# Picking robot for packing lines

**Who needs it**
- Packing plants that run and repair their own lines. They lift light packs from a belt by vacuum, turn them and set them down.
- Product: a six-axis robot arm on a stand, with its suction tool. The control cabinet stands apart and exists already.

**Targets**
- Payload 2 kg, tool included.
- Reach 951 mm from the upright axis to the wrist's bending axis.
- Joint speeds of at least 180 deg/s for the three arm axes, 350 deg/s for the next two and 1,000 deg/s for turning the pack.
- Base swing of at least 300 deg; pack turned by at least 300 deg either way.
- Repeatability 0.1 mm at the tool.
- At most 180 kg on the stand, all included.
- The arm stays where it is when power fails.
- Joint positions are kept for a year with the cabinet unplugged.

**Must fit**
- Stand: four M16 bolts on a 350 mm square.
- Tool face: ISO 9409-1-40-4-M6.
- Supply: 200 V three-phase, 1 kW on average; air at 0.5 MPa in 6 mm tube.

**Use and care**
- Two shifts a day, indoors, 5 to 40 °C, with dust and an occasional splash.
- The plant's own fitters change motors, cables and batteries on site with hand tools, and find each joint's zero again without instruments.

**Volume and cost**
- 400 a year.
- A middle-priced machine: cost counts, but so does a stopped line.

**Maker**
- A robot builder with machining, grinding, sheet-metal, paint and assembly shops. Foundries, forges, moulders, extruders, gear cutters, heat treaters, board assemblers and drive and bearing makers are within reach.

# The design

## What 2 kg at full stretch asks

The suction tool weighs about 0.5 kg, so 1.5 kg of goods hang at its pad. Their common centre lies about 0.32 m from the wrist's bending axis, J5. I take 4 g for fast picking: 2 × 4 × 9.81 = 78 N, rounded to 80 N.

The arm's own weight matters more. I estimate 12 kg for the upper arm, 22 for the elbow, 9 for the forearm and 5 for the wrist. Stretched level, these and the payload put 23.2 kg m × 9.81 = 228 N m on the shoulder, J2, and about 71 N m on the elbow, J3.

## Dividing 951 mm

J2 stands 150 mm out from the upright axis. The upper arm is 360 mm, and the forearm 430 mm with a 100 mm offset: 150 + 360 + √(430² + 100²) = 951 mm. With J2 on the upright axis, the links would have to be 951/801 = 1.19 times as long, and J2 would carry that.

A forked upper arm would have to span the elbow with its motors, more than 190 mm. I put the arm on one side instead. The elbow then swings past it, through 247 deg.

The J3 motor sits at the elbow. Driving J3 from the shoulder would save about 4 kg there, or 4 × 9.81 × 0.36 = 14 N m of J2's 410, but it needs a rod or belt along the arm.

## Getting vacuum through the last axis

In an in-line wrist the tube must bend through J5 or hang outside and wind round the tool. I set J6 75 mm beside J5 and make it hollow. A 6 mm tube then runs straight through its 10.5 mm bore.

The price is one more gear pair, 68 to 32 teeth, and a gear case that limits J5 to -98 and +118 deg.

## Six drives, two kinds of play

| Axis | Ratio | Motor speed at joint speed | Rated / peak at the joint |
|---|---|---|---|
| J1 | 117 | 3,900 rpm at 200 deg/s | 470 / 980 N m |
| J2 | 121 | 4,030 rpm at 200 deg/s | 410 / 1,000 N m |
| J3 | 105 | 4,550 rpm at 260 deg/s | 165 / 400 N m |
| J4 | 63.9 | 4,260 rpm at 400 deg/s | 50 / 90 N m |
| J5 | 66 | 4,400 rpm at 400 deg/s | 18 / 28 N m |
| J6 | 23.5 | 4,710 rpm at 1,200 deg/s | 6 / 15 N m |

J1 and J2 use 1.2 kW motors (4,500 rpm, 15 N m peak), J3 and J4 750 W (5,000 rpm, 6 N m peak). J2's peak needs 1,000/121 = 8.3 N m from its motor and J3's 400/105 = 3.8. The amplifiers cap the peaks; that J4's and J5's teeth bear them isn't shown and needs a sum.

J1 to J3 take bought cycloidal reducers, whose own bearings carry the links. J1's is hollow for the cables, so a 20-to-72 gear pair brings the motor in from the side.

J4 and J5 take spur trains. They leave J4 hollow, and they put the J5 motor 154 mm behind its axis, inside the forearm. Spur gears have play, so the last wheel of J4, J5 and J6 is split, and springs press its loose half on the pinion's other flank. At J5, six springs of 64 N at 23 mm give 8.8 N m, more than the 6.3 N m of the payload held level; the wrist's own weight, roughly 2 N m, uses up most of the rest and has to be weighed. The stages before it keep their play. J6 takes a strain-wave unit, whose case is only 22 mm long between its mating faces.

One preloaded crossed roller bearing, 50 × 80 × 13, carries the forearm. The payload gives 80 N × 0.61 m = 49 N m; with the forearm's and wrist's own mass at 4 g I estimate 150 to 170 N m, against 670 allowed.

## Stops

J1's motor can push 980/0.142 = 6.9 kN against its stop. The stop's stem is 20 × 20 mm and is loaded 39 mm above its foot: 6,900 × 39/1,333 = 200 MPa, just under the 225 of S235 plate at this thickness. In a crash it bends and is renewed; whether it still stops the arm must be calculated. J2 and J3 meet rubber buffers. J4 to J6 have only the controller's limits.

## Castings, plate and bar at 400 a year

Dies for links of this size don't pay at 400 a year, so they are sand-cast and milled where they mate: base and turret in iron, since one stands still and the other only turns about the upright axis; upper arm, elbow, forearm and wrist in aluminium A356. That asks for draft, even walls (8 mm in the base drum) and thick spots only at the screws.

Most flat covers and the motor flanges are milled from aluminium plate. The valve box and its shelf are bent from sheet. Gears are hobbed from 16MnCr5 and case-hardened. Only the encoder cap, four a robot, earns a moulding tool.

The two larger motor sizes are built here from bought stators, rotors and brakes, so that flange, sockets and encoder suit the arm. The J5 and J6 motors, bearings, seals, connectors and air parts are bought whole.

## Sixteen lines past moving joints

Fifteen cables and an air tube rise through a 42 mm tube in J1. Six cables end at the J1 and J2 motors. The other ten lines run in two sleeves, in one loop past J2 and one past J3, held by saddles. Four cables go on through J4's 26 mm bore. J6's two leads lie in a loose coil of 1.25 turns round J5.

Clamps take the twist before it reaches a plug. The vacuum tube runs in a 30 mm conduit that slides 85 mm out of the valve box against a spring.

## Assembly and repair

Motors, J4 gear case, wrist and connector plate are built aside. Base, J1 reducer, turret, J2 reducer and upper arm follow in that order, then the elbow with its forearm.

The J1 and J4 motors come off with their pinions after four screws; for J4's the tool must hang down, or the forearm rolls. J2 and J3 also have a draw bolt, reached through a plugged hole in the upper arm; the arm must be propped first. The brake leaves with the motor, so without a prop under the forearm the arm falls; stretched level, it puts 228/0.8 = 285 N on a prop at the wrist. A warning plate beside the screws of both motors says so.

The J5 motor is screwed on from its own side; screws from the gear side would need both covers and a layshaft out. J4 is first turned to +90 deg with the forearm level. The motor's side then faces up and keeps the grease in, and J5's axis is upright, so the wrist can't fall when its brake leaves. With the left covers, the J6 plugs and their plate off, four screws free the motor, and its 23 mm pinion comes out through a 26 mm bore.

Screws inside the gear case would mean opening the wrist to reach the J6 motor. It comes off with its reducer and gear case instead, as one unit of about 4 kg, which must be held while four long screws are undone from the back of the wrist. The vacuum tube and its conduit come off first: they run to the gear case, and with them fitted J5 stops at 60 deg. With J5 at 90 deg that back stands 80 mm above the axis, clear of the cheeks' 54. The leads follow through the hollow trunnion: an 11 mm plug beside a 3.5 mm lead takes 14.5 of its 16 mm. The screws' holes face up when the tool hangs down. Bonded washers keep splashes out, but dust gathers there and has to be cleared before the key goes in.

Witness marks on each joint line up at zero. The cells sit outside, at the back of the base.

## Check against the brief

- **Payload 2 kg:** met by the joints at rest: 228 of J2's rated 410 N m, 71 of J3's 165, 8.3 of J5's 18. At 4 g across J5 the payload takes 80 × 0.32 = 26 N m and the wrist some 8 more, over J5's 28, so the controller must slow such moves. The 25 mm pad must grow: at 4 g the goods ask 59 N, and full vacuum gives 49. At J5's peak one layshaft bearing carries an estimated 885 N of about 900: too near, so it needs a stronger bearing or a lower peak.
- **Reach:** met, 951 mm.
- **Speeds:** met by motor speed: 200 deg/s or more, 400 and 1,200, against 180, 350 and 1,000; the J5 and J6 motors reach 6,000 rpm.
- **Swing and turn:** met, 340 deg and 360 deg either way, against 300.
- **Repeatability 0.1 mm:** to be tested with the load on one flank. Where J5's load reverses it is missed: the earlier stages leave 1.27 mrad, or 0.43 mm at the pad. So it is for J4: 0.58 mrad, or 0.15 mm with J5 at 60 deg. And for J1, which no weight holds on one flank: its gear pair leaves 0.085 mrad, or 0.11 mm at full stretch, plus the reducer's own play, still to be had from its maker. J1's centre gear, J5's 54- and 64-tooth wheels and J4's 70-tooth one must be split too, which leaves 0.04 and 0.03 mm at J5 and J4; springs, layshaft bearings, the halved teeth and room for the circlips have to be worked out anew.
- **Mass:** met, 161 of 180 kg, of which the mounting plate is 25.
- **Power failure:** met for J1 to J4. J2's brake holds 8 × 121 = 970 N m against 228, J3's 2.5 × 105 = 260 against 71. J4's holds 2.5 × 63.9 = 160 against about 8, and no weight turns J1. J5's bought brake needs only 8.3/66 = 0.13 N m, J6's next to nothing; both to be tested.
- **Positions for a year:** met on paper. C cells of about 7 Ah at 0.3 mA last some 23,000 hours, against 8,760.
- **Stand, tool face, air, 200 V:** met: M16 holes on a 350 mm square, four M6 on a 40 mm circle, a 6 mm union, 200 V motors.
- **1 kW average:** to be tested.
- **Dust, splashes, temperature, two shifts:** to be tested; joints have lip seals, O-rings or gaskets.
- **Own fitters:** met for the batteries and the J1, J4 and J5 motors; for the J2 and J3 motors with the forearm propped; for the J6 motor as one unit with its reducer and gear case. Changing the cables on site is to be tested, and how closely the eye sets the zero marks.
- **Cost:** not costed.

One weakness lies outside the targets. With the conduit fitted, J4 is limited to 90 deg either way and J5 to -15 and +60 deg. That suits picking from above out to 932 mm; whether this is enough is a question for the buyer. The full wrist ranges belong to the bare robot.

The model that follows doesn't have the larger pad, the stronger bearing or lower peak at J5, or the split wheels in J1's, J4's and J5's earlier stages yet. They hold up its release, because the brief is missed.

design.py (build123d, millimetres) builds the pieces and their assembly, and ends with product, the parts list, where each made piece names the folder of its shop programs. Its other words: bodies: what moves as one, the first standing still; joins: how the copies of a body hold; joints: a tree, each at 0 in the pose drawn; couples: gears, screws, belts and cables; cables: drawn only; order: each copy with the way it comes from, and how far; show: about six seconds of the product at work; stands: false if it is held, hung or bolted down; mounted: what a wall, door or bench holds; carries: the load of its use; yearly: how many are made in a year; spec: the ratings, loads, sizes and flows of such a product; drives: what moves each axis; tools: tool points with their payload. Part 1 of 5:

FILE: design.py
"""Each link is drawn in its own frame: x forward, y to the robot's left, z up, with all axes at zero."""
import math
from functools import cache
from types import SimpleNamespace as Sizes

from build123d import *


def polar(radius, angle, centre=(0, 0)):
    return (centre[0] + radius * math.cos(math.radians(angle)), centre[1] + radius * math.sin(math.radians(angle)))


def circle_of(count, pcd, start=0, centre=(0, 0)):
    return [polar(pcd / 2, start + 360 * k / count, centre) for k in range(count)]


def around(centre, spots):
    return [(centre[0] + u, centre[1] + v) for u, v in spots]


def pinwheel(u, v):
    return [(u, v), (-v, u), (-u, -v), (v, -u)]


def both_sides(*spots):
    return [(u, side * v) for u, v in spots for side in (1, -1)]


def bearing_of(a, b):
    """The direction from a to b, in degrees."""
    return math.degrees(math.atan2(b[1] - a[1], b[0] - a[0]))


def apex(a, reach_a, b, reach_b):
    """The point at these distances from a and from b, to the right of the line from a to b."""
    span = math.dist(a, b)
    return polar(reach_a, bearing_of(a, b) - math.degrees(math.acos((reach_a**2 + span**2 - reach_b**2) / (2 * reach_a * span))), a)


# ---------------------------------------------------------------- axes
SHOULDER = (150, 450)  # J2, out from J1 and above the floor
UPPER_ARM = 360
ELBOW_OFFSET = 100
FOREARM = 430
WRIST_OFFSET = 75  # J6 stands beside the J5 axis
POSE = Sizes(j2=12, j3=50.5, j5=27.5)
# These are the bare robot's ranges. The tool's conduit has 260 free and slides out to 345; it needs 333 at J4 90 with J5 60, so with it fitted the axis limits are J4 -90 to 90 and J5 -15 to 60
TRAVEL = {"J1": (-170, 170), "J2": (-90, 160), "J3": (-168, 79), "J4": (-190, 190), "J5": (-98, 118), "J6": (-360, 360)}

# ---------------------------------------------------------------- fits and standard parts
SLIP = 0.03  # off a pilot, H7/g6
SNUG = 0.008  # on a bearing seat, k5
TIGHT = 0.02  # on a pressed wheel seat, both faces ground
BOND = 0.05  # play of a seat with retaining compound
FLOAT = 0.2  # end float of a layshaft
SHIM = 0.5  # peeled at assembly until the bearings of J5 and J6 have no end play
WAVE = 1  # a motor's preload washer as fitted; it is 2.5 high when free
LEAD = 0.5  # lead-in chamfer
BACKLASH = {1: 0.04, 1.25: 0.06, 1.5: 0.07, 2: 0.1}
# The last wheel of J4, J5 and J6 is split. Springs lie half in each half and press the teeth on both flanks of the pinion, whatever the runout, so nothing is set.
# The pinion enters the loose half first and is turned until it enters the other, which winds the springs; each then presses with 41 N, or 64 N at J5.
# The circlip behind the loose half takes no tooth load, so a short edge beyond its groove is enough
TAKE_UP = Sizes(long=13, wide=6.2, deep=3.1, corner=2.5, wound=0.3)  # the springs' pockets
TAKE_UP_SPRINGS = {"Take-up spring": (1, 5, 17), "J5 take-up spring": (1.1, 4.9, 16.5)}  # wire, mean diameter and free length
# A gear cover is set by two dowels: the one beside the output shaft in a reamed hole, the far one in a slot that points at it and takes up the error in their distance
DOWEL_SLOT = Sizes(wide=4.02, long=4.6)
FACED = Sizes(deep=3, inset=1.5)  # the floors under the J5 and J6 gears are milled into the cast ones, just inside the walls
MARK = Sizes(d=3, deep=2)  # witness dots: two of them line up when an axis is at zero
CORD = Sizes(d=2, deep=1.55, wide=2.8)  # O-ring and its groove
THIN_CORD = Sizes(d=1.5, deep=1.15, wide=2.1)  # under the sockets
PITCH = {2.5: 0.45, 3: 0.5, 4: 0.7, 5: 0.8, 6: 1, 8: 1.25, 10: 1.5, 12: 1.75, 16: 2}
CLEAR = {2.5: 2.9, 3: 3.4, 4: 4.5, 5: 5.5, 6: 6.6, 8: 9, 10: 11, 16: 18}
SINK = {3: 6.5, 4: 8, 5: 9.5, 6: 11, 8: 15, 10: 18, 12: 20}
HEAD = {2.5: 4.5, 3: 5.5, 4: 7, 5: 8.5, 6: 10, 8: 13, 10: 16, 12: 18, 16: 24}  # ISO 4762
KEY = {8: (2, 1.2, 1), 10: (3, 1.8, 1.4), 14: (5, 3, 2.3), 19: (6, 3.5, 2.8), 22: (4, 2.5, 1.8)}  # DIN 6885 by shaft: width, depth in the shaft, in the hub; the hollow 22 takes a smaller key
BONDED = {4: (4.5, 7), 5: (5.7, 9), 6: (6.7, 10), 8: (8.7, 14), 12: (12.7, 19)}  # sealing washers, 1 thick, under screws that reach into grease, and under those in the wrist's back
CLINCH = Sizes(hole=5.4, shank=0.9, d=7.9, high=2)  # self-clinching nut M4
LOCKNUT = Sizes(across=15, high=3)  # M12 x 1
CIRCLIPS = {22: Sizes(kind="DIN 471", root=21, groove=1.3, thick=1.2, d=26.6), 34: Sizes(kind="DIN 471", root=32.3, groove=1.6, thick=1.5, d=39.9),  # by shaft
            48: Sizes(kind="DIN 471", root=45.5, groove=1.85, thick=1.75, d=55.5), 55: Sizes(kind="SW", root=53.8, groove=1.6, thick=1.5, d=58.4)}  # SW: a plain snap ring, without lugs
GASKET = Sizes(thick=1, squeezed=0.85)
BEARINGS = {"688": (8, 16, 5), "698": (8, 19, 6), "608": (8, 22, 7), "6000": (10, 26, 8), "6202": (15, 35, 11), "6205": (25, 52, 15), "6804": (20, 32, 7), "6805": (25, 37, 7),
            "6806": (30, 42, 7), "RE5013": (50, 80, 13)}
SEALED_BEARINGS = ("6804", "6806")

# ---------------------------------------------------------------- base
MOUNT = Sizes(side=400, thick=20, corner=10, pins=[(-70, -151), (70, -151)], pin=10, anchors=both_sides((175, 175), (-175, 175)))  # the stand's top plate, held down by 4 x M16
FOOT = Sizes(half=146, corner=14, thick=19, relief=(120, 3))
FOOT_BOLTS = both_sides((125, 125), (-125, 125))  # 4 x M16 on a 250 square
DRUM = Sizes(d=288, top=222, draft=1, wall=8, roof=206, boss=160, under=198, spot=150)
PORCH = Sizes(half=102, front=-60, top=216, wall=12)  # the box at the back
PORT = (-80, 80, 44, 184)  # its opening
NOTCH = Sizes(x=19, y=118, z=(152, 178))
RIM_HOLES = [polar(128, side * (41 + 27 * k)) for k in range(4) for side in (1, -1)]
STOP_HOLES = RIM_HOLES[2:6]  # for stops that narrow J1's range
LIFT = Sizes(holes=RIM_HOLES[:2] + RIM_HOLES[6:], thread=14, boss=26)  # for four M8 eyebolts, DIN 580; the robot is lifted folded, with J2 at -45 and J3 at 75
DRAIN = Sizes(z=209, face=141.5, reach=68, d=5.5, thread=14)
J1_STOP = Sizes(x=(-145, -125), foot=(38, 16), stem=10, top=281, fillet=5, bolts=both_sides((-135, 26)), thread=22, pin=(-135, 0), boss=193)
J1_INDEX = Sizes(wide=14, high=7, proud=3, mark=(0, -116))  # the tab on the reducer's case
PLATE = Sizes(thick=5, thread=9, edge=(-96, 96, 28, 200), screws=[(y, z) for y in (-88, 88) for z in (44, 114, 178)])
POWER_INLET = Sizes(at=(-41, 72), hole=(65, 35), flange=(93, 43), screws=both_sides((41.5, 16), (-41.5, 16)))  # heavy-duty housing, size 10 B
SIGNAL_INLET = Sizes(at=(47, 72), hole=(52, 35), flange=(80, 43), screws=both_sides((35, 16), (-35, 16)))  # size 6 B, so that the two can't be swapped
INLETS, INLET_FLANGE = (POWER_INLET, SIGNAL_INLET), 6
INLET_SCREWS = [spot for inlet in INLETS for spot in around(inlet.at, inlet.screws)]
BATTERY = Sizes(at=(-12, 152), case=(115, 66), deep=29, floor=2.4, ear=5, lid=3, screws=[(-63, 0), (63, 0)], lid_screws=[(0, -29), (0, 29)], bush=9, cell=(26, 50), pitch=27.6)
AIR_INLET, EARTH_STUD, BASE_EARTH = (0, 106), (-66, 108), (-50, 0)
BACKUP = Sizes(at=(-12, 152), board=(64, 40), holes=both_sides((27, 15), (-27, 15)), stand=8, lead=20, outputs=[(7.6 * (k - 2.5), -11) for k in range(6)])

# ---------------------------------------------------------------- J1: hollow cycloidal reducer, centre gear, cable tube
RV1 = Sizes(d=214, top=285, carrier=160, spigot=168, pilot=93, bore=57, sleeve=72, ratio=32.54, ring=172, foot_ring=98, drain_ring=8)
RV1_FOOT = circle_of(8, 124, 22.5)
RV1_TOP = [polar(97, a) for a in (58, 90, 135, 180, 215, 247.5, 292.5, 325)]
J1_GEARS = Sizes(module=2, pinion=20, wheel=72, z=(292, 306), pinion_teeth=(46, 62), bolts=circle_of(6, 82), pilot=66, bore=54)
TUBE = Sizes(d=50, bore=42, top=348, flange=84, thick=6, screws=circle_of(4, 70, 45), seal=(50, 65, 8), ring=52)

# ---------------------------------------------------------------- turret
J1_MOTOR = (0, -J1_GEARS.module * (J1_GEARS.pinion + J1_GEARS.wheel) / 2)
TABLE = Sizes(r=110, top=324, lobe=47, nose=166, seat=314, chamber=(154, 312), well=(96, 326), pit=(56, 288.5))
PEDESTAL = Sizes(r=57, top=350, pad=(345, 359))
CHEEK = Sizes(r=105, cup=95, rim=-8, flare=-33, knee=395, lip=470, floor=23, motor=25, back=48, face=51, spot=178, bore=46, plug=(SHOULDER[0] + 72, SHOULDER[1]))
TURRET_PLUG, TURRET_STOP = (-136.5, 310), (142, 0)
TURRET_SADDLE, SADDLE_POST = (-22, 75), 344
TURRET_CLAMP = Sizes(x=42, long=12, wide=42, high=20, centre=14, cables={"power": (7, 7), "encoder": (5, -1), "brake": (4, -8)}, squeeze=0.5, ears=16)  # diameter and y of each cable
TURRET_CLAMPS = [(side * TURRET_CLAMP.x, 0) for side in (-1, 1)]  # the J1 and the J2 motor's cables twist between the base and these
TURRET_CLAMP_SCREWS = both_sides(*((x, TURRET_CLAMP.ears) for x, _ in TURRET_CLAMPS))
J2_STOPS = Sizes(lug=[(20, 381, 10), (52, 345, 8), (46, 395, 12)], front=(116.5, 306), seat=62)  # the arm's buffer meets the lug, and its hub a second buffer, 2 past each end of J2's travel
J2_INDEX = Sizes(wide=22, y=(10, 48), top=558, mark=(SHOULDER[0], 42))

# ---------------------------------------------------------------- motors
LARGE = Sizes(side=130, corner=38, groove=0, plate=12, plate_corner=9, pilot=110, play=0.1, pcd=145, bolt=8, stator=34, brake=112, shield=133, rear=152, lid=7,
              ties=circle_of(4, 114, 22.5), tie=6, tie_length=130, front="6205", back="6202", seal=(25, 40, 7), end=19, end_screw=6, end_thread=15, reach=38, key=22, collar=32, seat=30,
              core=(50, 96), air=74, coil=100, leads=44, plug=(28, 39), kg=(4.1, 0.6, 0.9, 1.5))
SMALL = Sizes(side=90, corner=18, groove=13, plate=10, plate_corner=8, pilot=80, play=0.06, pcd=100, bolt=6, stator=24, brake=86, shield=104, rear=123, lid=0,
              ties=pinwheel(36, -17), tie=4, tie_length=100, front="6202", back="6000", seal=(15, 26, 7), end=10, end_screw=3, end_thread=11, reach=30, key=14, collar=20, seat=18,
              core=(36, 74), air=46, coil=70, leads=31, plug=(27, 32), kg=(1.6, 0.35, 0.3, 0.6))
MOTOR = Sizes(pilot=5, shoulder=6, bearing=4, spigot=3, lead=7.5)
TERMINAL = Sizes(pad=9, lip=4, gap=1, mouth=(19, 7), way=15, wide=24, deep=17, walls=(3, 4))  # the power socket's pad on the end shield, and the room for the leads behind it
POWER_SOCKET = Sizes(side=25, thick=3, screws=pinwheel(9.9, 9.9), spigot=(18.8, 5), ring=20, thread=23, high=16, bore=19, nut=7)  # M23, flanged
BRAKE_SOCKET = Sizes(side=20, thick=3, screws=pinwheel(7, 7), spigot=(9.8, 3), ring=12, thread=14, high=16, bore=10, nut=7)  # flanged too, on the large motors' front
BRAKE_WAY = Sizes(z=23, mouth=(10, 11), duct=5, r=57)  # their brake leads come forward through the stator
SOCKET_SCREW = Sizes(m=2.5, long=8, thread=6)
ENCODER_SOCKET = Sizes(thread=12, long=8, flange=17, barrel=14, high=14, nut=5, ring=12)
ENCODER_PLUG, BRAKE_PLUG = (17, 27), (22, 40)  # across, and the height of the cable
ENCODER = Sizes(board=56, thick=1.6, rim=6, well=38, screws=circle_of(3, 47, 90), magnet=(6, 2.5), tip=3, holder=(9, 6), spigot=(6, 4), lead=18)
CAP = Sizes(side=90, corner=27, skirt=10, dome=82, crown=70, high=31, wall=2.5, lug=4, scallop=9, screws=pinwheel(36, 17), boss=24, socket=15, seat=18, plate_edge=1.5, plate_ring=62)
J5_MOTOR = Sizes(side=60, hole=CLEAR[4], ring=52, long=92, encoder=(44, 14), sockets=(8, 41, "-x"), boss=(16, 16), plate=7, pilot=50, screws=circle_of(4, 70, 45), end=10, reach=26, shoulder=1, key=(14, 16))
J6_MOTOR = Sizes(side=40, hole=CLEAR[4], ring=None, long=104, encoder=(38, 18), sockets=(4.5, 18, "+x"), boss=(8, 12), plate=5, pilot=30, screws=circle_of(2, 46, 45), end=8, reach=25, shoulder=1, key=(12, 17))

# ---------------------------------------------------------------- J2 and J3: cycloidal reducers, which their supplier builds to the maker's outline
RV2 = Sizes(d=196, spigot=156, carrier=146, bolts=circle_of(12, 176, 15), bolt=8, out=circle_of(8, 100, 22.5), out_bolt=10, sleeve=30, shoulder=-20, ring=158, ratio=121, motor=LARGE, draw=(24, 25), plug=12)
RV3 = Sizes(d=145, spigot=114, carrier=105, bolts=circle_of(8, 133, 22.5), bolt=6, out=circle_of(8, 72, 22.5), out_bolt=8, sleeve=20, shoulder=-19, ring=116, ratio=105, motor=SMALL, draw=(16, 20), plug=8)  # draw: seat and length of the bolt that holds the input on the motor shaft
RV = Sizes(spigot=5, flange=24, seat=15, face=49, sleeve=44, out_ring=40)

# ---------------------------------------------------------------- upper arm
ARM = Sizes(hubs=(95, 78), waist=530, hub=77, inner=86, parting=104, outer=130, pad=73, dish=(132, 118), pocket=100)
CHANNEL = Sizes(half=21, z=(104, 286), floor=108)  # for the harness
BUFFER = Sizes(at=(-36, 128), d=28, high=22, bolt=12, sleeve=10, thread=23)  # a rubber bush round a steel sleeve and the head of its bolt
J3_STOPS = Sizes(r=93, angle=-58, overrun=1, lug=(79, 105), wide=17, top=82)  # a buffer on the arm, between two lugs on the elbow
J3_BUFFER = polar(J3_STOPS.r, J3_STOPS.angle, (0, UPPER_ARM))
J3_INDEX = Sizes(angle=115, r=86, y=94)
ARM_SADDLES = (122, 262)
SADDLE = Sizes(bore=18, centre=14, ears=31, wide=16, thick=4)  # squeezes the bundle of 20
GUARD = Sizes(half=40, thick=2, flat=(168, 214), angle=55, wing=46, lip=16, screws=[(x, z) for x in (-31, 31) for z in (178, 204)])

# ---------------------------------------------------------------- elbow and the J4 gear case; (y, z) seen along the forearm
J4_AXIS, J4_MOTOR = (0, ELBOW_OFFSET), (-73, 122)
CASE_OUTLINE = [(-135, 48), (-98, 6), (22, 6), (83, 78), (83, 141), (32, 171), (-58, 171), (-135, 126)]
CASE = Sizes(motor=82, back=86, floor=98, joint=112, roof=137, front=152, step=(90, 155), nose=(78, 161), seat=140)
CASE_SCREWS = [(-126, 117), (-126, 55), (-93, 16), (-27, 15), (27, 27), (74, 85), (74, 134), (22, 162), (-83, 146)]
CASE_DOWELS, CASE_PLUG, CASE_DRAIN = [(72, 109), (-108, 128)], (-57, 146), (-102, 60)
CASE_DOWEL_DEPTH = 9  # in the cover
CASE_PAD = Sizes(x=(88, 108), z=(54, 120), face=-137, holes=[(98, 68), (98, 106)])  # takes the user's equipment
J4_INDEX = Sizes(angle=46, r=50, x=162)
# One preloaded crossed roller carries the forearm: 150 N m at 4 g, of 670 allowed. Its outer ring stands proud of an H7 seat and the retainer clamps it; the forearm clamps its inner ring through the seal's sleeve
J4_BEARING = Sizes(number="RE5013", proud=0.15, shoulders=(57, 72), sleeve=(55, 20), gap=0.3)
RETAINER = Sizes(d=112, spot=115, thick=5, sunk=5, screws=circle_of(5, 100, 82, J4_AXIS), relief=26.6)  # the relief passes the second layshaft's bearing
J4_STAGES = [(1, 21, 69), (1, 18, 70), (1.25, 18, 90)]  # module, pinion, wheel
J4_CENTRES = [m * (a + b) / 2 for m, a, b in J4_STAGES]
J4_SECOND = polar(J4_CENTRES[2], 223, J4_AXIS)
J4_FIRST = apex(J4_MOTOR, J4_CENTRES[0], J4_SECOND, J4_CENTRES[1])
SPINDLE = Sizes(d=50, collar=55, bore=26, x=(88, 175), land=104, gear=(121, 131), screws=circle_of(6, 38, 30), pins=circle_of(2, 38), rear_seal=(50, 62, 5), front_seal=(55, 68, 8))
J4_TAKE_UP = Sizes(module=J4_STAGES[2][0], teeth=J4_STAGES[2][2], seat=SPINDLE.collar, split=125, back=118, hub=103, spring="Take-up spring", springs=6, r=47)  # the springs give 11.6 N m
WEB = Sizes(r=77, y=(29, 54), motor=31, face=56, spot=120, bore=30, plug=(0, -51))
WARNING = Sizes(size=(40, 16), thick=0.5, j2=(SHOULDER[0], SHOULDER[1] + 77), j3=(70, 26))  # plates beside the J2 and J3 motors' screws: the arm falls when these motors come off
# The harness enters the elbow through its web, in the quarter that the upper arm never sweeps
COLLAR = Sizes(at=(56, 148), hole=32, d=30, high=16, screws=both_sides((0, 24)))
DECK = Sizes(top=187, x=(24, 108), y=(-24, 54), screws=[(x, y) for x in (32, 102) for y in (-12, 42)])

# ---------------------------------------------------------------- valve box
SHELF = Sizes(thick=3, x=(-64, 150), y=(-44, 56), step=(-26, -8), tab=(-64, -16), drop=22, regulator=(-12, -21), unions=[(-52, -21), (-12, 31)])
BOX = Sizes(x=(17, 165), half=68, z=(190, 278), thick=2, bend=2, tab=22, screws=[(x, z) for x in (30, 153) for z in (215, 254)])
OUTLET = Sizes(z=235, plate=(74, 74), thick=3, screws=both_sides((30, 30), (-30, 30)), bore=40.5, window=56)
# The conduit slides out through its guide as the wrist turns away, and a spring in the box draws it back to its stop, with 15 to 50 N
GUIDE = Sizes(thread=40, neck=12, long=27, nut=(46, 6), holder=(44, 54), spigot=6, spring=(1.8, 35, 140), stroke=85)  # spring: wire, mean diameter, free length
VALVE, EJECTOR = (68, 2), (68, 36)
AIR_UNIT = Sizes(long=38, feet=58, foot=4, valve=(18, 18), ejector=(22, 56))  # wide and high
UNIT_SCREWS = [spot for centre in (VALVE, EJECTOR) for spot in around(centre, [(-24, 0), (24, 0)])]
BOX_FEEDS = [(VALVE[1], 205), (-21, 256)]  # grommets in the back wall

# ---------------------------------------------------------------- forearm and the J5 gear train
NECK = Sizes(d=92, x=(157, 238), recess=(81, CASE.roof + BEARINGS[J4_BEARING.number][2] + J4_BEARING.sleeve[1]))
NECK_BUSH = Sizes(x=(200, 214), shoulder=22, press=0.4, squeeze=0.5, cables={"J5": (4, -3, 3), "J6": (3.5, 3, 6)})  # grips the cables that twist with J4: diameter, y and z of each pair
SIDE_OUTLINE = [(207, 41, 6), (252, 53.5, 180), (425, 53.5, 180), (474, 39, 14)]  # x, half height, corner radius
SHOULDER_BLEND = [(170, -42, 34, 30), (190, -54, 36, 27), (211, -73, 39, 12)]  # from the neck into the right cheek: x, y, half height, corner radius
FORK = Sizes(right=-76, gap=39, left=54, crotch=322, root=178, floor=-52, motor=-41, bay=-39, channel=48, slim=41, nose=470)
GEAR_COVER = Sizes(thick=9, edge=2, screws=[(231, 0)] + both_sides((275, 44), (340, 45), (404, 44), (463, 30)), plugs=[(246, 0), (458, 0)])
GEAR_COVER_OUTLINE = [(224, 45.7, 3)] + SIDE_OUTLINE[1:]
CHEEK_HOLES = both_sides((216, 19))  # behind the gear cover, for the user's equipment
GEAR_COVER_DOWELS, GEAR_COVER_DOWEL_DEPTH = [(436, 44), (255, -38)], 5.5
MOTOR_COVER = Sizes(y=FORK.left + GASKET.squeezed, thick=3, outline=[(206, 31, 6), (252, 44, 150), (436, 38, 120), (468, 27, 14)], screws=both_sides((213, 26), (258, 39), (300, 38.5)))  # closes the whole left side
CABLE_COVER = Sizes(y=MOTOR_COVER.y + MOTOR_COVER.thick, high=9, edge=3, wall=3, room=32, outline=[(318, 38, 6)] + MOTOR_COVER.outline[2:], screws=both_sides((330, 31), (384, 31), (460.5, 21.5)))
J6_PLUGS = Sizes(x=230, y=(15, 35), z=9, neck=8, d=(11, 10))  # the J6 motor's flying leads end in the motor bay, in plugs of two sizes
PLUG_PLATE = Sizes(y=21, thick=2, wide=14, ears=(21.5, 4.5), ledge=5)  # holds both, on two ledges
PLUG_PLATE_SCREWS = both_sides((J6_PLUGS.x, PLUG_PLATE.ears[0]))
J6_LEADS = Sizes(d=3.5, bend=11, clip=340, ear=9, coil=(29.5, 25), turns=1.25, y=(57.5, 61.5), dive=-3, groove=(23, 10))  # a loose coil under the cable cover winds up and opens with J5
J5_STAGES = [(1, 21, 45), (1, 18, 54), (1, 18, 64), (1.25, 18, 52)]
J5_SHAFTS = [FOREARM - sum(m * (a + b) / 2 for m, a, b in J5_STAGES[k:]) for k in range(5)]  # motor, three layshafts, J5
TRUNNION = Sizes(d=30, collar=33.5, foot=31.5, drive=circle_of(6, 21), pins=circle_of(2, 23, 90), idle=circle_of(4, 23, 45), bore=16, seal=(30, 37, 4), teeth=(53, 62.5), end=50.5)
J5_TAKE_UP = Sizes(module=J5_STAGES[3][0], teeth=J5_STAGES[3][2], seat=34, split=58, back=TRUNNION.teeth[1], end=65.5, heads=59, spring="J5 take-up spring", springs=6, r=23)  # the springs give 8.9 N m, and hold the loaded wrist level

# ---------------------------------------------------------------- spur gears
PINION = Sizes(hub=18, long=32.5, teeth=10.5)
# A bolt in the motor shaft's end draws each pinion against the shaft's shoulder, through a washer in a counterbore
J1_END = Sizes(washer="J1 end washer", bore=23, floor=34, d=22.5, thick=5, m=LARGE.end_screw, long=20)
PINION_END = Sizes(washer="End washer", bore=12, floor=25.5, d=11.7, thick=4, m=SMALL.end_screw, long=12)
WHEEL = Sizes(bore=10, hub=15, long=10, teeth=9, key=10)
LAYSHAFTS = {  # module, first journal, collar, where the teeth start and end, where the wheel sits, span between the bearings, second journal
    "J4 first layshaft": Sizes(module=1, first="608", collar=10, teeth=(1, 12), wheel=12, span=39, second="608"),
    "J4 second layshaft": Sizes(module=1.25, first="6000", collar=13, teeth=(5, 16), wheel=27, span=39, second="608"),
    "J5 layshaft": Sizes(module=1, first="688", collar=10, teeth=(1, 12), wheel=12, span=24, second="688"),
    "J5 last layshaft": Sizes(module=1.25, first="698", collar=11, teeth=(1, 12), wheel=13, span=24, second="608"),  # the 698 passes the output gear's teeth; 885 N at J5's peak, of 900 allowed
}
LAY_TEETH = 18
J5_LAYSHAFTS = {1: "J5 layshaft", 2: "J5 layshaft", 3: "J5 last layshaft"}

# ---------------------------------------------------------------- wrist; x runs from the J5 axis toward the tool
HOUSING = Sizes(x=(-80, 35), half=(34, 35), corner=6, room=(24, 26), roof=-73, seat=-56, screws=pinwheel(27, 27), pins=both_sides((0, 31)))  # seat: of the long screws from the back, which free the J6 unit
ADAPTER = Sizes(x=(35, 52), bore=22, mark=44)
WRIST_DOWEL_DEPTH = 5.5  # the reducer is centred by its spigots; its two dowels only clock it, in slots that point at the axis
STRAIN = Sizes(d=90, flats=37, x=(52, 74), spigots=(48, 58), out=48, face=88, pilot=20, screws=circle_of(6, 34), pins=(HOUSING.pins[1], (0, -38)), end_screw=63, ratio=50)
J6_GEARS = Sizes(module=1.5, wheel=68, pinion=32, x=(89, 100), hub=32, collar=28, bore=22, top=83, key=14)
J6_TAKE_UP = Sizes(module=J6_GEARS.module, teeth=J6_GEARS.wheel, seat=48, split=95.5, back=J6_GEARS.x[1], end=104, spring="Take-up spring", springs=3, r=40)  # the springs give 2.3 N m at the flange
DISH = Sizes(r=(66, 47), top=(45, 28), knee=92, nose=63, joint=105, lid=5, edge=2, boss=46, ceiling=81, step=88, room=(55, 29), recess=(45, 21), thread=25,
             screws=[polar(60.5, a) for a in (170, 235, 305, 10)] + [polar(40, a, (0, WRIST_OFFSET)) for a in (0, 60, 120, 180)], dowels=[(0, WRIST_OFFSET + 40), (0, -60.5)])
J6_GREASE = Sizes(seal=(28, 35, 4), nose=113, plugs=[(24, 42), (-24, -36)])
J6_INDEX = Sizes(r=30, x=117)
FLANGE = Sizes(d=50, x=(113.5, 121), pilot=25, screws=circle_of(4, 40, 45), dowel=(0, 20), bore=10, upper=72, lower=101)  # ISO 9409-1-40-4-M6
CUFF = Sizes(d=42, collar=47, step=12, long=43, bore=30, thread=32, face=27, ring=1.5)
CONDUIT, SLEEVE = 30, 36

# ---------------------------------------------------------------- suction tool; x goes on from the wrist's
SPOOL = Sizes(d=53, neck=28, x=(FLANGE.x[1], 161), plates=(6, 7), screws=circle_of(4, 40), access=10.5, key=5)
TOOL = Sizes(half=25, z=(-28, 42), plate=8, block=(21, 41), long=70, foot=3, screws=[(-17, 31), (17, 31)], stem=(205, 313), barb=10, pad=(29, 20))


# ================================================================ sketches
def flat(edges):
    return Face(Wire(edges))


def disc(d, centre=(0, 0)):
    return Pos(*centre) * flat([Edge.make_circle(d / 2)])


def polygon(corners, radius=0):
    """Corners (u, v) or (u, v, radius), rounded."""
    edges, ends = [], []
    for before, here, after in zip(corners[-1:] + corners[:-1], corners, corners[1:] + corners[:1]):
        r, point = here[2] if len(here) > 2 else radius, Vector(*here[:2])
        back, on = ((Vector(*p[:2]) - point).normalized() for p in (before, after))
        half = math.radians(back.get_angle(on)) / 2
        ends.append((point + back * r / math.tan(half), point + on * r / math.tan(half)))
        if r:
            edges.append(Edge.make_three_point_arc(ends[-1][0], point + (back + on).normalized() * (r / math.sin(half) - r), ends[-1][1]))
    lines = [Edge.make_line(a[1], b[0]) for a, b in zip(ends, ends[1:] + ends[:1]) if (a[1] - b[0]).length > 1e-6]
    return flat(edges + lines)


def oblong(u0, u1, v0, v1, radius=0):
    return polygon([(u0, v0), (u1, v0), (u1, v1), (u0, v1)], radius)


def centred(wide, high, radius=0, centre=(0, 0)):
    return Pos(*centre) * oblong(-wide / 2, wide / 2, -high / 2, high / 2, radius)


def mirrored(half):
    """An outline from its upper corners (u, v, radius)."""
    return polygon([(u, -v, r) for u, v, r in half] + half[::-1])


def octagon(side, corner=None, radius=0, centre=(0, 0)):
    a, b = side / 2, side / 2 - (corner or side * (1 - math.tan(math.pi / 8)) / 2)
    return Pos(*centre) * polygon([(a, -b), (a, b), (b, a), (-b, a), (-a, b), (-a, -b), (-b, -a), (b, -a)], radius)


def hexagon(across):
    return polygon(circle_of(6, across / math.cos(math.pi / 6)))


def belt(*circles):
    """The taut outline round circles (u, v, radius), taken anticlockwise."""
    pairs = list(zip(circles, circles[1:] + circles[:1]))
    leaves = [bearing_of(a, b) - math.degrees(math.acos((a[2] - b[2]) / math.dist(a[:2], b[:2]))) for a, b in pairs]
    edges = []
    for (a, b), came, goes in zip(pairs, leaves[-1:] + leaves[:-1], leaves):
        edges.append(Edge.make_three_point_arc(*(polar(a[2], came + (goes - came) % 360 * t, a) for t in (0, 0.5, 1))))
        edges.append(Edge.make_line(polar(a[2], goes, a), polar(b[2], goes, b)))
    return flat(edges)


def slot(long, wide):
    return belt((0, (long - wide) / 2, wide / 2), (0, (wide - long) / 2, wide / 2))


def dowel_slot(near, far):
    """At a dowel, along the line from the dowel or spigot that centres the piece."""
    return Pos(*far) * Rot(0, 0, bearing_of(near, far) - 90) * slot(DOWEL_SLOT.long, DOWEL_SLOT.wide)


def gear_outline(module, teeth):
    """Involute teeth, 20 degrees, with a gap on +x."""
    pitch, pressure = module * teeth / 2, math.radians(20)
    base, root, tip = pitch * math.cos(pressure), pitch - 1.25 * module, pitch + module
    involute = lambda r: math.tan(a := math.acos(min(base / r, 1))) - a
    half_gap = lambda r: math.degrees((math.pi * module / 2 + BACKLASH[module]) / (2 * pitch) + involute(r) - involute(pitch))
    start = max(base, root + 0.4 * module)
    flank = [(r, half_gap(r)) for r in (start, (start + tip) / 2, tip)]
    floor = half_gap(start) - math.degrees(0.25 * module / root)
    edges = []
    for k in range(teeth):
        gap, following = 360 * k / teeth, 360 * (k + 1) / teeth
        rise, fall = [polar(r, gap + a) for r, a in flank], [polar(r, following - a) for r, a in flank[::-1]]
        edges += [Edge.make_line(polar(root, gap - floor), polar(root, gap + floor)), Edge.make_line(polar(root, gap + floor), rise[0]), Edge.make_three_point_arc(*rise),
                  Edge.make_three_point_arc(rise[2], polar(tip, (gap + following) / 2), fall[0]), Edge.make_three_point_arc(*fall), Edge.make_line(fall[2], polar(root, following - floor))]
    return flat(edges)


# ================================================================ features
WAYS = {"+x": (1, 0, 0), "-x": (-1, 0, 0), "+y": (0, 1, 0), "-y": (0, -1, 0), "+z": (0, 0, 1), "-z": (0, 0, -1)}
CUT = Mode.SUBTRACT


def across(axis, level):
    """The sketch plane across an axis: its (u, v) are (y, z), (x, z) or (x, y)."""
    return {"x": Plane.YZ.offset(level), "y": Plane.XZ.offset(-level), "z": Plane.XY.offset(level)}[axis]


def on(way, level, spots=((0, 0),)):
    """Places on a face that looks this way; their z points out of the metal."""
    plane = across(way[1], level)
    return [Location(Plane(plane.from_local_coords(spot), plane.x_dir, WAYS[way])) for spot in spots]


def prism(sketch, axis, start, end, draft=0, edge=0):
    """A sketch drawn from one level to another, narrowing by the draft, its far edge rounded."""
    face, way = across(axis, start) * sketch, Vector(WAYS["+" + axis]) * (end - start)
    face = face if face.normal_at().dot(way) > 0 else -face
    solid = Solid.extrude_taper(face, way, draft) if draft else Solid.extrude(face, way)
    return solid.fillet(edge, solid.faces().sort_by(Axis((0, 0, 0), way))[-1].edges()) if edge else solid


def pad(*sizes, **more):
    add(prism(*sizes, **more))


def pocket(*sizes, **more):
    add(prism(*sizes, **more), mode=CUT)


def spun(outline):
    """An outline of (radius, z), turned about z."""
    return Solid.revolve(Plane.XZ * polygon([p for p, q in zip(outline, outline[1:] + outline[:1]) if math.dist(p, q) > 1e-6]), 360, Axis.Z)


def tube_of(inner, outer, start, end):
    return spun([(inner / 2, start), (outer / 2, start), (outer / 2, end), (inner / 2, end)])


def turned(start, *steps, lead=LEAD):
    """A shaft along z from steps (diameter, z at its end); outer corners are chamfered."""
    outline, radii = [(0, start)], [0] + [d / 2 for d, _ in steps] + [0]
    for k, ((d, end), begin) in enumerate(zip(steps, [start] + [z for _, z in steps])):
        first, last = (min(lead, max(d / 2 - radii[k + n], 0) / 2, (end - begin) / 3) for n in (0, 2))
        outline += [(d / 2 - first, begin), (d / 2, begin + first), (d / 2, end - last), (d / 2 - last, end)]
    return spun(outline + [(0, steps[-1][1])])


def bore(places, *steps, lead=0, clear=0):
    """Holes from steps (diameter, depth at its end); lead chamfers each mouth, clear cuts so far above the face."""
    outline = [(0, clear), (steps[0][0] / 2 + lead, clear)]
    for k, ((d, end), begin) in enumerate(zip(steps, [0] + [z for _, z in steps])):
        mouth = lead if k == 0 or (k < len(steps) - 1 and steps[k - 1][0] - d > 4 * lead and end - begin > 4 * lead) else 0
        outline += [(d / 2 + mouth, -begin), (d / 2, -begin - mouth), (d / 2, -end)]
    cutter = spun(outline + [(0, -steps[-1][1])])
    add([cutter.moved(place) for place in places], mode=CUT)


def tap(places, m, depth, pitch=None):
    """Blind tapped holes, drilled two pitches deeper."""
    pitch = pitch or PITCH[m]
    bore(places, (m, depth), (m - pitch, depth + 2 * pitch))


def sink(places, m, seat, through, clear=0):
    """Counterbored holes for socket screws."""
    bore(places, (SINK[m], seat), (CLEAR[m], through), clear=clear)


def shoulder_bore(number):
    """Keeps a shoulder or shim off the inner ring."""
    return round(sum(BEARINGS[number][:2]) / 2) + 1.5


def seat(places, number, *beyond, deeper=0):
    """A ball bearing's seat, H7, and the steps beyond it."""
    _, outer, wide = BEARINGS[number]
    bore(places, (outer, wide + deeper), *(beyond or [(shoulder_bore(number), wide + 0.5)]), lead=LEAD)


def groove(place, ring, cord=CORD):
    """A face groove for an O-ring of this bore."""
    middle = ring / 2 + cord.d / 2
    add(tube_of(2 * middle - cord.wide, 2 * middle + cord.wide, -cord.deep, 0).moved(place), mode=CUT)


def clip_groove(seat, level, way):
    """A circlip's groove in a seat, from the face that it holds: root, outside, and both ends."""
    size = CIRCLIPS[round(seat)]
    return size.root, seat, sorted((level, level + way * size.groove))


def cut_clip_groove(*place):
    root, outside, ends = clip_groove(*place)
    add(tube_of(root, outside + 1, *ends), mode=CUT)


def keyseat(shaft, middle, long):
    """A closed keyseat on +x of a shaft along z."""
    wide, deep, _ = KEY[shaft]
    pocket(Pos(0, middle) * slot(long, wide), "x", shaft / 2 - deep, shaft / 2 + 0.5)


def keyway(shaft, start, end):
    """A hub's bore, H7, with its keyway on +x."""
    wide, _, deep = KEY[shaft]
    pocket(disc(shaft), "z", start, end)
    pocket(oblong(0, shaft / 2 + deep, -wide / 2, wide / 2), "z", start, end)


def mark(places):
    bore(places, (MARK.d, MARK.deep), clear=1)


def on_rim(axis, level, radius, angle, centre=(0, 0)):
    """A place on a round face about an axis; its z points outward."""
    return [across(axis, level).location * Pos(*centre) * Rot(0, 0, angle) * Pos(radius, 0) * Rot(0, 90, 0)]


def teeth_on(module, teeth, start, end):
    pad(gear_outline(module, teeth), "z", start, end)


def taken_up(wheel):
    """The angle between the two halves of a split wheel, when both touch the pinion."""
    return math.degrees(4 * BACKLASH[wheel.module] / (wheel.module * wheel.teeth))


def spring_angles(wheel, loose=False):
    """The loose half's pockets lag its teeth by the mesh's play and the springs' wind."""
    lag = taken_up(wheel) + math.degrees(TAKE_UP.wound / wheel.r) if loose else 0
    return [360 * k / wheel.springs - lag for k in range(wheel.springs)]


def spring_pockets(wheel, loose=False, radius=0):
    return [Rot(0, 0, angle) * centred(TAKE_UP.wide, TAKE_UP.long, radius, (wheel.r, 0)) for angle in spring_angles(wheel, loose)]


def cut_spring_pockets(wheel, way, loose=False):
    """In the face of one half that looks this way; drilled corners let the springs seat flat."""
    for sketch in spring_pockets(wheel, loose):
        bore(on(way, wheel.split, [(corner.X, corner.Y) for corner in sketch.vertices()]), (TAKE_UP.corner, TAKE_UP.deep))
        pocket(sketch, "z", wheel.split, wheel.split - int(way[0] + "1") * TAKE_UP.deep)


# ================================================================ base
def make_mounting_plate():
    with BuildPart() as plate:
        pad(centred(MOUNT.side, MOUNT.side, MOUNT.corner), "z", 0, MOUNT.thick)
        bore(on("+z", MOUNT.thick, FOOT_BOLTS), (16, MOUNT.thick))
        bore(on("+z", MOUNT.thick, MOUNT.pins), (MOUNT.pin, MOUNT.thick))
        bore(on("+z", MOUNT.thick, MOUNT.anchors), (CLEAR[16], MOUNT.thick))
    return plate.part


@cache
def base_outside():
    with BuildPart() as body:
        pad(centred(2 * FOOT.half, 2 * FOOT.half, FOOT.corner), "z", 0, FOOT.thick, draft=1, edge=2)
        flare, waist = 1.5, DRUM.d / 2 - DRUM.top * math.tan(math.radians(DRUM.draft))
        add(Solid.revolve(Plane.XZ * polygon([(0, 1), (DRUM.d / 2 + flare - 0.3, 1), (DRUM.d / 2 + flare - 0.6, FOOT.thick), (DRUM.d / 2 - 0.7, FOOT.thick + 6, 8), (waist, DRUM.top, 2), (0, DRUM.top)]), 360, Axis.Z))
        pad(polygon([(-FOOT.half + 0.5, -PORCH.half, 4), (PORCH.front, -PORCH.half), (PORCH.front, PORCH.half), (-FOOT.half + 0.5, PORCH.half, 4)]), "z", 2, PORCH.top, draft=1, edge=2)
        pad(oblong(-FOOT.half, -FOOT.half + 10, PLATE.edge[0] - 1, PLATE.edge[1] + 1), "z", FOOT.thick - 4, PLATE.edge[3] + 3)  # face for the connector plate
        pad(oblong(*J1_STOP.x, -J1_STOP.foot[0] - 2, J1_STOP.foot[0] + 2, 3), "z", PLATE.edge[3] + 2, DRUM.top)
        pad(polygon([(DRUM.d / 2 - 14, -22), (DRAIN.face, -22, 2), (DRAIN.face, 22, 2), (DRUM.d / 2 - 14, 22)]), "z", DRAIN.z - 14, DRUM.top - 1)
    return body.part


@cache
def base_room():
    """The hollow under the drum."""
    with BuildPart() as room:
        pad(disc(DRUM.d - 2 * DRUM.wall), "z", 0, DRUM.roof, draft=DRUM.draft, edge=8)
        pad(oblong(-FOOT.half + PORCH.wall, PORCH.front - 20, PORT[0] - 4, PORT[1] + 4, 8), "z", 0, PORT[3] + 12, draft=0.6, edge=5)
        pocket(disc(DRUM.boss + 8), "z", DRUM.roof + 1, DRUM.under - 2, draft=25)
        pocket(oblong(DRUM.boss / 2 - 4, DRUM.d / 2, -13, 13), "z", DRUM.roof + 1, DRUM.under, draft=15)  # rib round the drain
        pocket(oblong(-DRUM.d / 2, J1_STOP.x[1] + 6, -J1_STOP.foot[0] - 2, J1_STOP.foot[0] + 2, 8), "z", DRUM.roof + 1, J1_STOP.boss, draft=15)  # boss under the J1 stop
        for spot in LIFT.holes:
            pocket(disc(LIFT.boss, spot), "z", DRUM.roof + 1, DRUM.under, draft=15)
        for side in (1, -1):  # metal behind the notches
            pocket(polygon([(side * y, z) for y, z in [(NOTCH.y - 7, NOTCH.z[0] - 6), (NOTCH.y + 22, NOTCH.z[0] - 34), (NOTCH.y + 22, DRUM.top), (NOTCH.y + 12, DRUM.top), (NOTCH.y + 12, NOTCH.z[1] + 22), (NOTCH.y - 7, NOTCH.z[1] + 6)]]), "x", -90, 90)
        pad(oblong(*PORT, 12), "x", -FOOT.half + PORCH.wall + 8, -FOOT.half - 1)
    return room.part


def notch(end):
    return centred(76, NOTCH.z[1] - NOTCH.z[0], 7, (end * (NOTCH.x + 38), sum(NOTCH.z) / 2))


@cache
def base_casting():
    with BuildPart() as casting:
        add(base_outside())
        add(base_room(), mode=CUT)
        for side in (1, -1):
            for end in (1, -1):
                pocket(notch(end), "y", side * NOTCH.y, side * FOOT.half)
    return casting.part


def foot_relief(side):
    return centred(FOOT.relief[0], 40, 9, (0, side * FOOT.half))


@cache
def make_base():
    with BuildPart() as base:
        add(base_casting())
        for side in (1, -1):
            pocket(foot_relief(side), "z", 0, FOOT.relief[1])
        bore(on("+z", FOOT.thick, FOOT_BOLTS), (CLEAR[16], FOOT.thick))
        bore(on("+z", DRUM.top), (RV1.pilot, 5), (TUBE.d, DRUM.top), lead=LEAD)
        bore(on("+z", DRUM.top, RV1_FOOT), (CLEAR[10], DRUM.top - DRUM.under + 3))
        tap(on("+z", DRUM.top, STOP_HOLES), 8, 8)
        tap(on("+z", DRUM.top, LIFT.holes), 8, LIFT.thread)
        tap(on("+z", DRUM.top, J1_STOP.bolts), 10, J1_STOP.thread)
        bore(on("+z", DRUM.top, [J1_STOP.pin]), (10, 12.5))
        mark(on("+z", DRUM.top, [J1_INDEX.mark]))
        pocket(disc(DRUM.spot), "z", DRUM.under, DRUM.under - 4)
        bore(on("-z", DRUM.under), (TUBE.ring + 2 * CORD.wide, CORD.deep))
        tap(on("-z", DRUM.under, TUBE.screws + [BASE_EARTH]), 5, 11)  # the spot face stays bare, for the seal and the earth lug
        bore(on("+x", DRAIN.face, [(0, DRAIN.z)]), (8, DRAIN.thread), (8 - PITCH[8], DRAIN.face - DRAIN.reach + 3))  # grease drain
        bore(on("+z", DRUM.top, [(DRAIN.reach, 0)]), (DRAIN.d, DRUM.top - DRAIN.z))
        bore(on("-x", -FOOT.half, PLATE.screws), (5, PLATE.thread), (5 - PITCH[5], PLATE.thread + 2))
    return base.part


def j1_stop_outline():
    """(y, z): an upturned T."""
    (foot, thick), low = J1_STOP.foot, DRUM.top
    half = [(foot, low, 1), (foot, low + thick, 2), (J1_STOP.stem, low + thick, J1_STOP.fillet), (J1_STOP.stem, J1_STOP.top, 1)]
    return polygon(half + [(-y, z, r) for y, z, r in half[::-1]])


def make_j1_stop():
    with BuildPart() as block:
        pad(j1_stop_outline(), "x", *J1_STOP.x)
        bore(on("-z", DRUM.top, J1_STOP.bolts), (CLEAR[10], J1_STOP.foot[1]))
        bore(on("-z", DRUM.top, [J1_STOP.pin]), (10, 12.5))
    return block.part


def make_connector_plate():
    """Lies flat; (x, y) are the base's (y, z)."""
    with BuildPart() as plate:
        pad(oblong(*PLATE.edge, 6), "z", 0, PLATE.thick)
        for inlet in INLETS:
            pocket(centred(*inlet.hole, 3, inlet.at), "z", 0, PLATE.thick)
        bore(on("+z", PLATE.thick, PLATE.screws), (CLEAR[5], PLATE.thick))
        bore(on("+z", PLATE.thick, [BACKUP.at]), (BATTERY.bush + 0.6, PLATE.thick))
        bore(on("+z", PLATE.thick, [AIR_INLET]), (12, PLATE.thick))
        bore(on("+z", PLATE.thick, [EARTH_STUD]), (5, PLATE.thick))
        bore(on("+z", PLATE.thick, INLET_SCREWS + around(BATTERY.at, BATTERY.screws)), (4, PLATE.thick))
        bore(on("+z", PLATE.thick, around(BACKUP.at, BACKUP.holes)), (3, PLATE.thick))
    return plate.part


def make_battery_board():
    with BuildPart() as board:
        pad(centred(*BACKUP.board, 3), "z", 0, ENCODER.thick)
        bore(on("+z", ENCODER.thick, BACKUP.holes), (3.2, ENCODER.thick))
    return board.part


def make_cable_tube():
    with BuildPart() as tube:
        add(turned(DRUM.under - TUBE.thick, (TUBE.flange, DRUM.under), (TUBE.d - SLIP, TUBE.top), lead=1))
        bore(on("+z", TUBE.top), (TUBE.bore, TUBE.top), lead=1)
        bore(on("-z", DRUM.under - TUBE.thick), (TUBE.bore, 2), lead=1)
        bore(on("+z", DRUM.under, TUBE.screws), (CLEAR[5], TUBE.thick))
    return tube.part


def make_centre_gear():
    low, high = J1_GEARS.z
    with BuildPart() as gear:
        teeth_on(J1_GEARS.module, J1_GEARS.wheel, low, high)
        bore(on("-z", low), (J1_GEARS.pilot, high - low), lead=LEAD)
        sink(on("+z", high, J1_GEARS.bolts), 5, 6, high - low)
    return gear.part


def make_j1_pinion():
    """From the motor shaft's shoulder at z = 0."""
    start, long = J1_GEARS.pinion_teeth
    with BuildPart() as pinion:
        add(turned(0, (LARGE.collar, start + 1)))
        teeth_on(J1_GEARS.module, J1_GEARS.pinion, start, long)
        keyway(LARGE.end, 0, long)
        bore(on("+z", long), (J1_END.bore, long - J1_END.floor))
    return pinion.part


def make_end_washer(end):
    with BuildPart() as washer:
        add(turned(0, (end.d, end.thick), lead=0.2))
        bore(on("+z", end.thick), (CLEAR[end.m], end.thick))
    return washer.part

# ================================================================ turret
@cache
def turret_casting():
    low = RV1.top
    with BuildPart() as cheek:
        pad(belt((*SHOULDER, CHEEK.r), (62, low + 13, 12), (160, low + 13, 12)), "y", CHEEK.back, CHEEK.flare - 1, draft=1)
        pocket(polygon([(CHEEK.rim, 600), (CHEEK.rim, CHEEK.knee, 150), (CHEEK.flare, low), (-60, low), (-60, 600)]), "x", 0, 300)
        pocket(belt((*SHOULDER, CHEEK.cup + 1), (20, 378, 10), (20, TABLE.top + 13, 12), (156, TABLE.top + 21, 20)), "y", CHEEK.flare - 2, CHEEK.floor, draft=1, edge=4)
        pocket(oblong(30, 70, CHEEK.lip - 40, CHEEK.lip, 3), "y", CHEEK.flare - 2, CHEEK.floor, draft=1)  # the rim ends blunt, so that it fills
    with BuildPart() as casting:
        pad(belt((0, 0, TABLE.r), (*J1_MOTOR, TABLE.lobe), (TABLE.nose - 8, CHEEK.flare + 10, 8), (TABLE.nose - 8, CHEEK.back - 9, 8)), "z", low, TABLE.top, draft=1.5, edge=3)
        add(cheek.part)
        pad(disc(2 * CHEEK.r - 2, SHOULDER), "y", CHEEK.back - 1, CHEEK.face)
        pad(belt((0, -2, PEDESTAL.r), (*J1_MOTOR, PEDESTAL.r)), "z", TABLE.top + 2, PEDESTAL.top, draft=1.5, edge=3)
        pad(belt((0, -2, PEDESTAL.r), (*J1_MOTOR, PEDESTAL.r)), "z", TABLE.top + 2, TABLE.top - 9, draft=50)
        pad(octagon(LARGE.side + 2, LARGE.plate_corner, 3, J1_MOTOR), "z", PEDESTAL.pad[1], PEDESTAL.pad[0], draft=3, edge=2)
        pad(belt(*J2_STOPS.lug), "y", CHEEK.floor + 6, ARM.pad - 3, draft=2, edge=3)
        pad(oblong(SHOULDER[0] - J2_INDEX.wide / 2, SHOULDER[0] + J2_INDEX.wide / 2, *J2_INDEX.y, 3), "z", SHOULDER[1] + CHEEK.r - 5, J2_INDEX.top, draft=3, edge=1)
        pad(centred(SADDLE.ears * 2 + 14, SADDLE.wide + 1, 5, TURRET_SADDLE), "z", TABLE.top - 4, SADDLE_POST, draft=2)
    return casting.part


def front_buffer_seat():
    return disc(BUFFER.d + 2, J2_STOPS.front)


@cache
def make_turret():
    low, top = RV1.top, PEDESTAL.pad[1]
    with BuildPart() as turret:
        add(turret_casting())
        bore(on("-z", low), (RV1.spigot, 5.5), (TABLE.chamber[0], TABLE.chamber[1] - low), (TUBE.seal[1], TABLE.chamber[1] - low + TUBE.seal[2]), (TUBE.d + 3, top - low), lead=LEAD)
        bore(on("+z", top, [J1_MOTOR]), (LARGE.pilot, MOTOR.pilot + 1), (TABLE.well[0], top - TABLE.well[1]), (TABLE.pit[0], top - TABLE.pit[1]), lead=LEAD)
        tap(on("+z", top, circle_of(4, LARGE.pcd, 45, J1_MOTOR)), LARGE.bolt, 15)
        sink(on("+z", TABLE.top, RV1_TOP), 8, TABLE.top - TABLE.seat, TABLE.top - low, clear=4)
        tap(on("-z", low, [TURRET_STOP]), 12, 23)
        tap(on("+z", SADDLE_POST, around(TURRET_SADDLE, [(-SADDLE.ears, 0), (SADDLE.ears, 0)])), 5, 10)
        tap(on("+z", PEDESTAL.top, TURRET_CLAMP_SCREWS), 4, 12)
        bore(on("-y", TURRET_PLUG[0], [(0, TURRET_PLUG[1])]), (SINK[8], 0), (8, 22), clear=4)  # J1 grease inlet
        pocket(disc(CHEEK.spot, SHOULDER), "y", CHEEK.motor, CHEEK.floor - 3)
        bore(on("-y", CHEEK.motor, [SHOULDER]), (LARGE.pilot, MOTOR.pilot + 1), (CHEEK.bore, CHEEK.face), lead=LEAD)
        tap(on("-y", CHEEK.motor, circle_of(4, LARGE.pcd, 45, SHOULDER)), LARGE.bolt, 15)
        bore(on("+y", CHEEK.face, [SHOULDER]), (RV2.spigot, RV.spigot + 0.5), lead=LEAD)
        tap(on("+y", CHEEK.face, around(SHOULDER, RV2.bolts)), RV2.bolt, 17)
        bore(on("-y", CHEEK.motor, [CHEEK.plug]), (6, CHEEK.face - CHEEK.motor - RV.spigot))  # J2 grease inlet
        pocket(front_buffer_seat(), "y", J2_STOPS.seat, ARM.inner)
        tap(on("+y", J2_STOPS.seat, [J2_STOPS.front]), BUFFER.bolt, BUFFER.thread)
        mark(on("+z", J2_INDEX.top, [J2_INDEX.mark]))
    return turret.part


# ================================================================ upper arm
def arm_outline():
    """Two hubs, joined by hollow flanks."""
    (big, small), elbow = ARM.hubs, (0, UPPER_ARM)
    centre = apex((0, 0), big + ARM.waist, elbow, small + ARM.waist)
    low, high, waist = polar(big, bearing_of((0, 0), centre)), polar(small, bearing_of(elbow, centre), elbow), (centre[0] - ARM.waist, centre[1])
    back = lambda p: (-p[0], p[1])
    return flat([Edge.make_three_point_arc(*points) for points in ((back(low), (0, -big), low), (low, waist, high), (high, (0, UPPER_ARM + small), back(high)), (back(high), back(waist), back(low)))])


@cache
def arm_casting():
    with BuildPart() as casting:
        pad(arm_outline(), "y", ARM.parting, ARM.outer, draft=4, edge=8)
        pad(arm_outline(), "y", ARM.parting, ARM.inner, draft=2, edge=3)
        pad(belt((0, 0, ARM.hubs[0] - 5), (-BUFFER.at[0], BUFFER.at[1], 26), (*BUFFER.at, 26)), "y", ARM.inner + 1, ARM.hub, draft=15, edge=2)
        pad(centred(104, 38, 10, (0, BUFFER.at[1])), "y", ARM.hub + 1, ARM.pad, draft=15)
        pocket(belt((-13, 184, 24), (13, 184, 24), (22, 256, 24), (-22, 256, 24)), "y", ARM.inner - 1, ARM.pocket, draft=25, edge=5)
        pocket(oblong(-CHANNEL.half - 1, CHANNEL.half + 1, *CHANNEL.z, 14), "y", ARM.outer + 1, CHANNEL.floor, draft=3, edge=5)
        pocket(disc(ARM.dish[0] + 12), "y", ARM.outer + 1, ARM.dish[1] + 2, draft=15, edge=3)
    return casting.part


def j3_arm_mark():
    return on_rim("y", J3_INDEX.y, ARM.hubs[1], J3_INDEX.angle, (0, UPPER_ARM))


@cache
def make_upper_arm():
    elbow = (0, UPPER_ARM)
    with BuildPart() as arm:
        add(arm_casting())
        bore(on("-y", ARM.hub), (RV2.carrier, CHEEK.face + RV.face - ARM.hub), lead=1)
        bore(on("-y", ARM.inner, [elbow]), (RV3.carrier, WEB.face + RV.face - ARM.inner), lead=1)
        pocket(disc(ARM.dish[0] - 8), "y", ARM.dish[1], ARM.outer)
        bore(on("+y", ARM.dish[1], RV2.out), (CLEAR[RV2.out_bolt], 30))
        sink(on("+y", ARM.outer, around(elbow, RV3.out)), RV3.out_bolt, 1, 30)
        for rv, level, spot in ((RV2, ARM.dish[1], (0, 0)), (RV3, ARM.outer, elbow)):  # grease outlets, which also pass the inputs' draw bolts
            bore(on("+y", level, [spot]), (SINK[rv.plug], 1), (rv.plug, 30))
        tap(on("-y", ARM.pad, [BUFFER.at, (-BUFFER.at[0], BUFFER.at[1])]) + on("-y", ARM.inner, [J3_BUFFER]), BUFFER.bolt, BUFFER.thread)
        mark(on("-y", ARM.pad, [(0, J2_INDEX.top - SHOULDER[1] + 7)]) + j3_arm_mark())
        tap(on("+y", ARM.outer, GUARD.screws + [(x, z) for x in (-SADDLE.ears, SADDLE.ears) for z in ARM_SADDLES]), 5, 10)
    return arm.part


def strip(path, thick, radius):
    """The section of bent sheet: the path is its outer or inner face, the metal lies to the left."""
    points = [Vector(*p) for p in path]
    lefts = [Vector(-(b - a).Y, (b - a).X).normalized() for a, b in zip(points, points[1:])]
    near, far = [path[0]], [tuple(points[0] + lefts[0] * thick)[:2]]
    for point, a, b in zip(points[1:], lefts, lefts[1:]):
        inward = a.cross(b).Z > 0
        near.append((point.X, point.Y, radius + thick * inward))
        far.append((*tuple(point + (a + b) * thick / (1 + a.dot(b)))[:2], radius + thick * (not inward)))
    return polygon(near + [path[-1], tuple(points[-1] + lefts[-1] * thick)[:2]] + far[::-1])


def guard_path():
    """(y, z) of the guard's face toward the arm, from its upper lip down."""
    out, along = polar(GUARD.wing, 90 - GUARD.angle)
    low, high = GUARD.flat
    return [(ARM.outer + out, high + along + GUARD.lip), (ARM.outer + out, high + along), (ARM.outer, high), (ARM.outer, low), (ARM.outer + out, low - along), (ARM.outer + out, low - along - GUARD.lip)]


def make_harness_guard():
    with BuildPart() as guard:
        pad(strip(guard_path(), GUARD.thick, GUARD.thick), "x", -GUARD.half, GUARD.half)
        bore(on("+y", ARM.outer + GUARD.thick, GUARD.screws), (CLEAR[5], GUARD.thick))
    return guard.part


# ================================================================ elbow
def j4_room():
    return belt((*J4_AXIS, 60), (*CASE_PLUG, 8), (*J4_FIRST, 39), (*J4_SECOND, 39))


def j3_lug(end, way):
    """The lug that the buffer meets past this end of J3's travel."""
    face = J3_STOPS.angle + end + way * (J3_STOPS.overrun + math.degrees(math.asin(BUFFER.d / 2 / J3_STOPS.r)))
    (inner, outer), back = J3_STOPS.lug, face + way * J3_STOPS.wide
    return polygon([polar(inner, face), polar(outer, face), polar(outer, back), polar(inner, back)], 4)
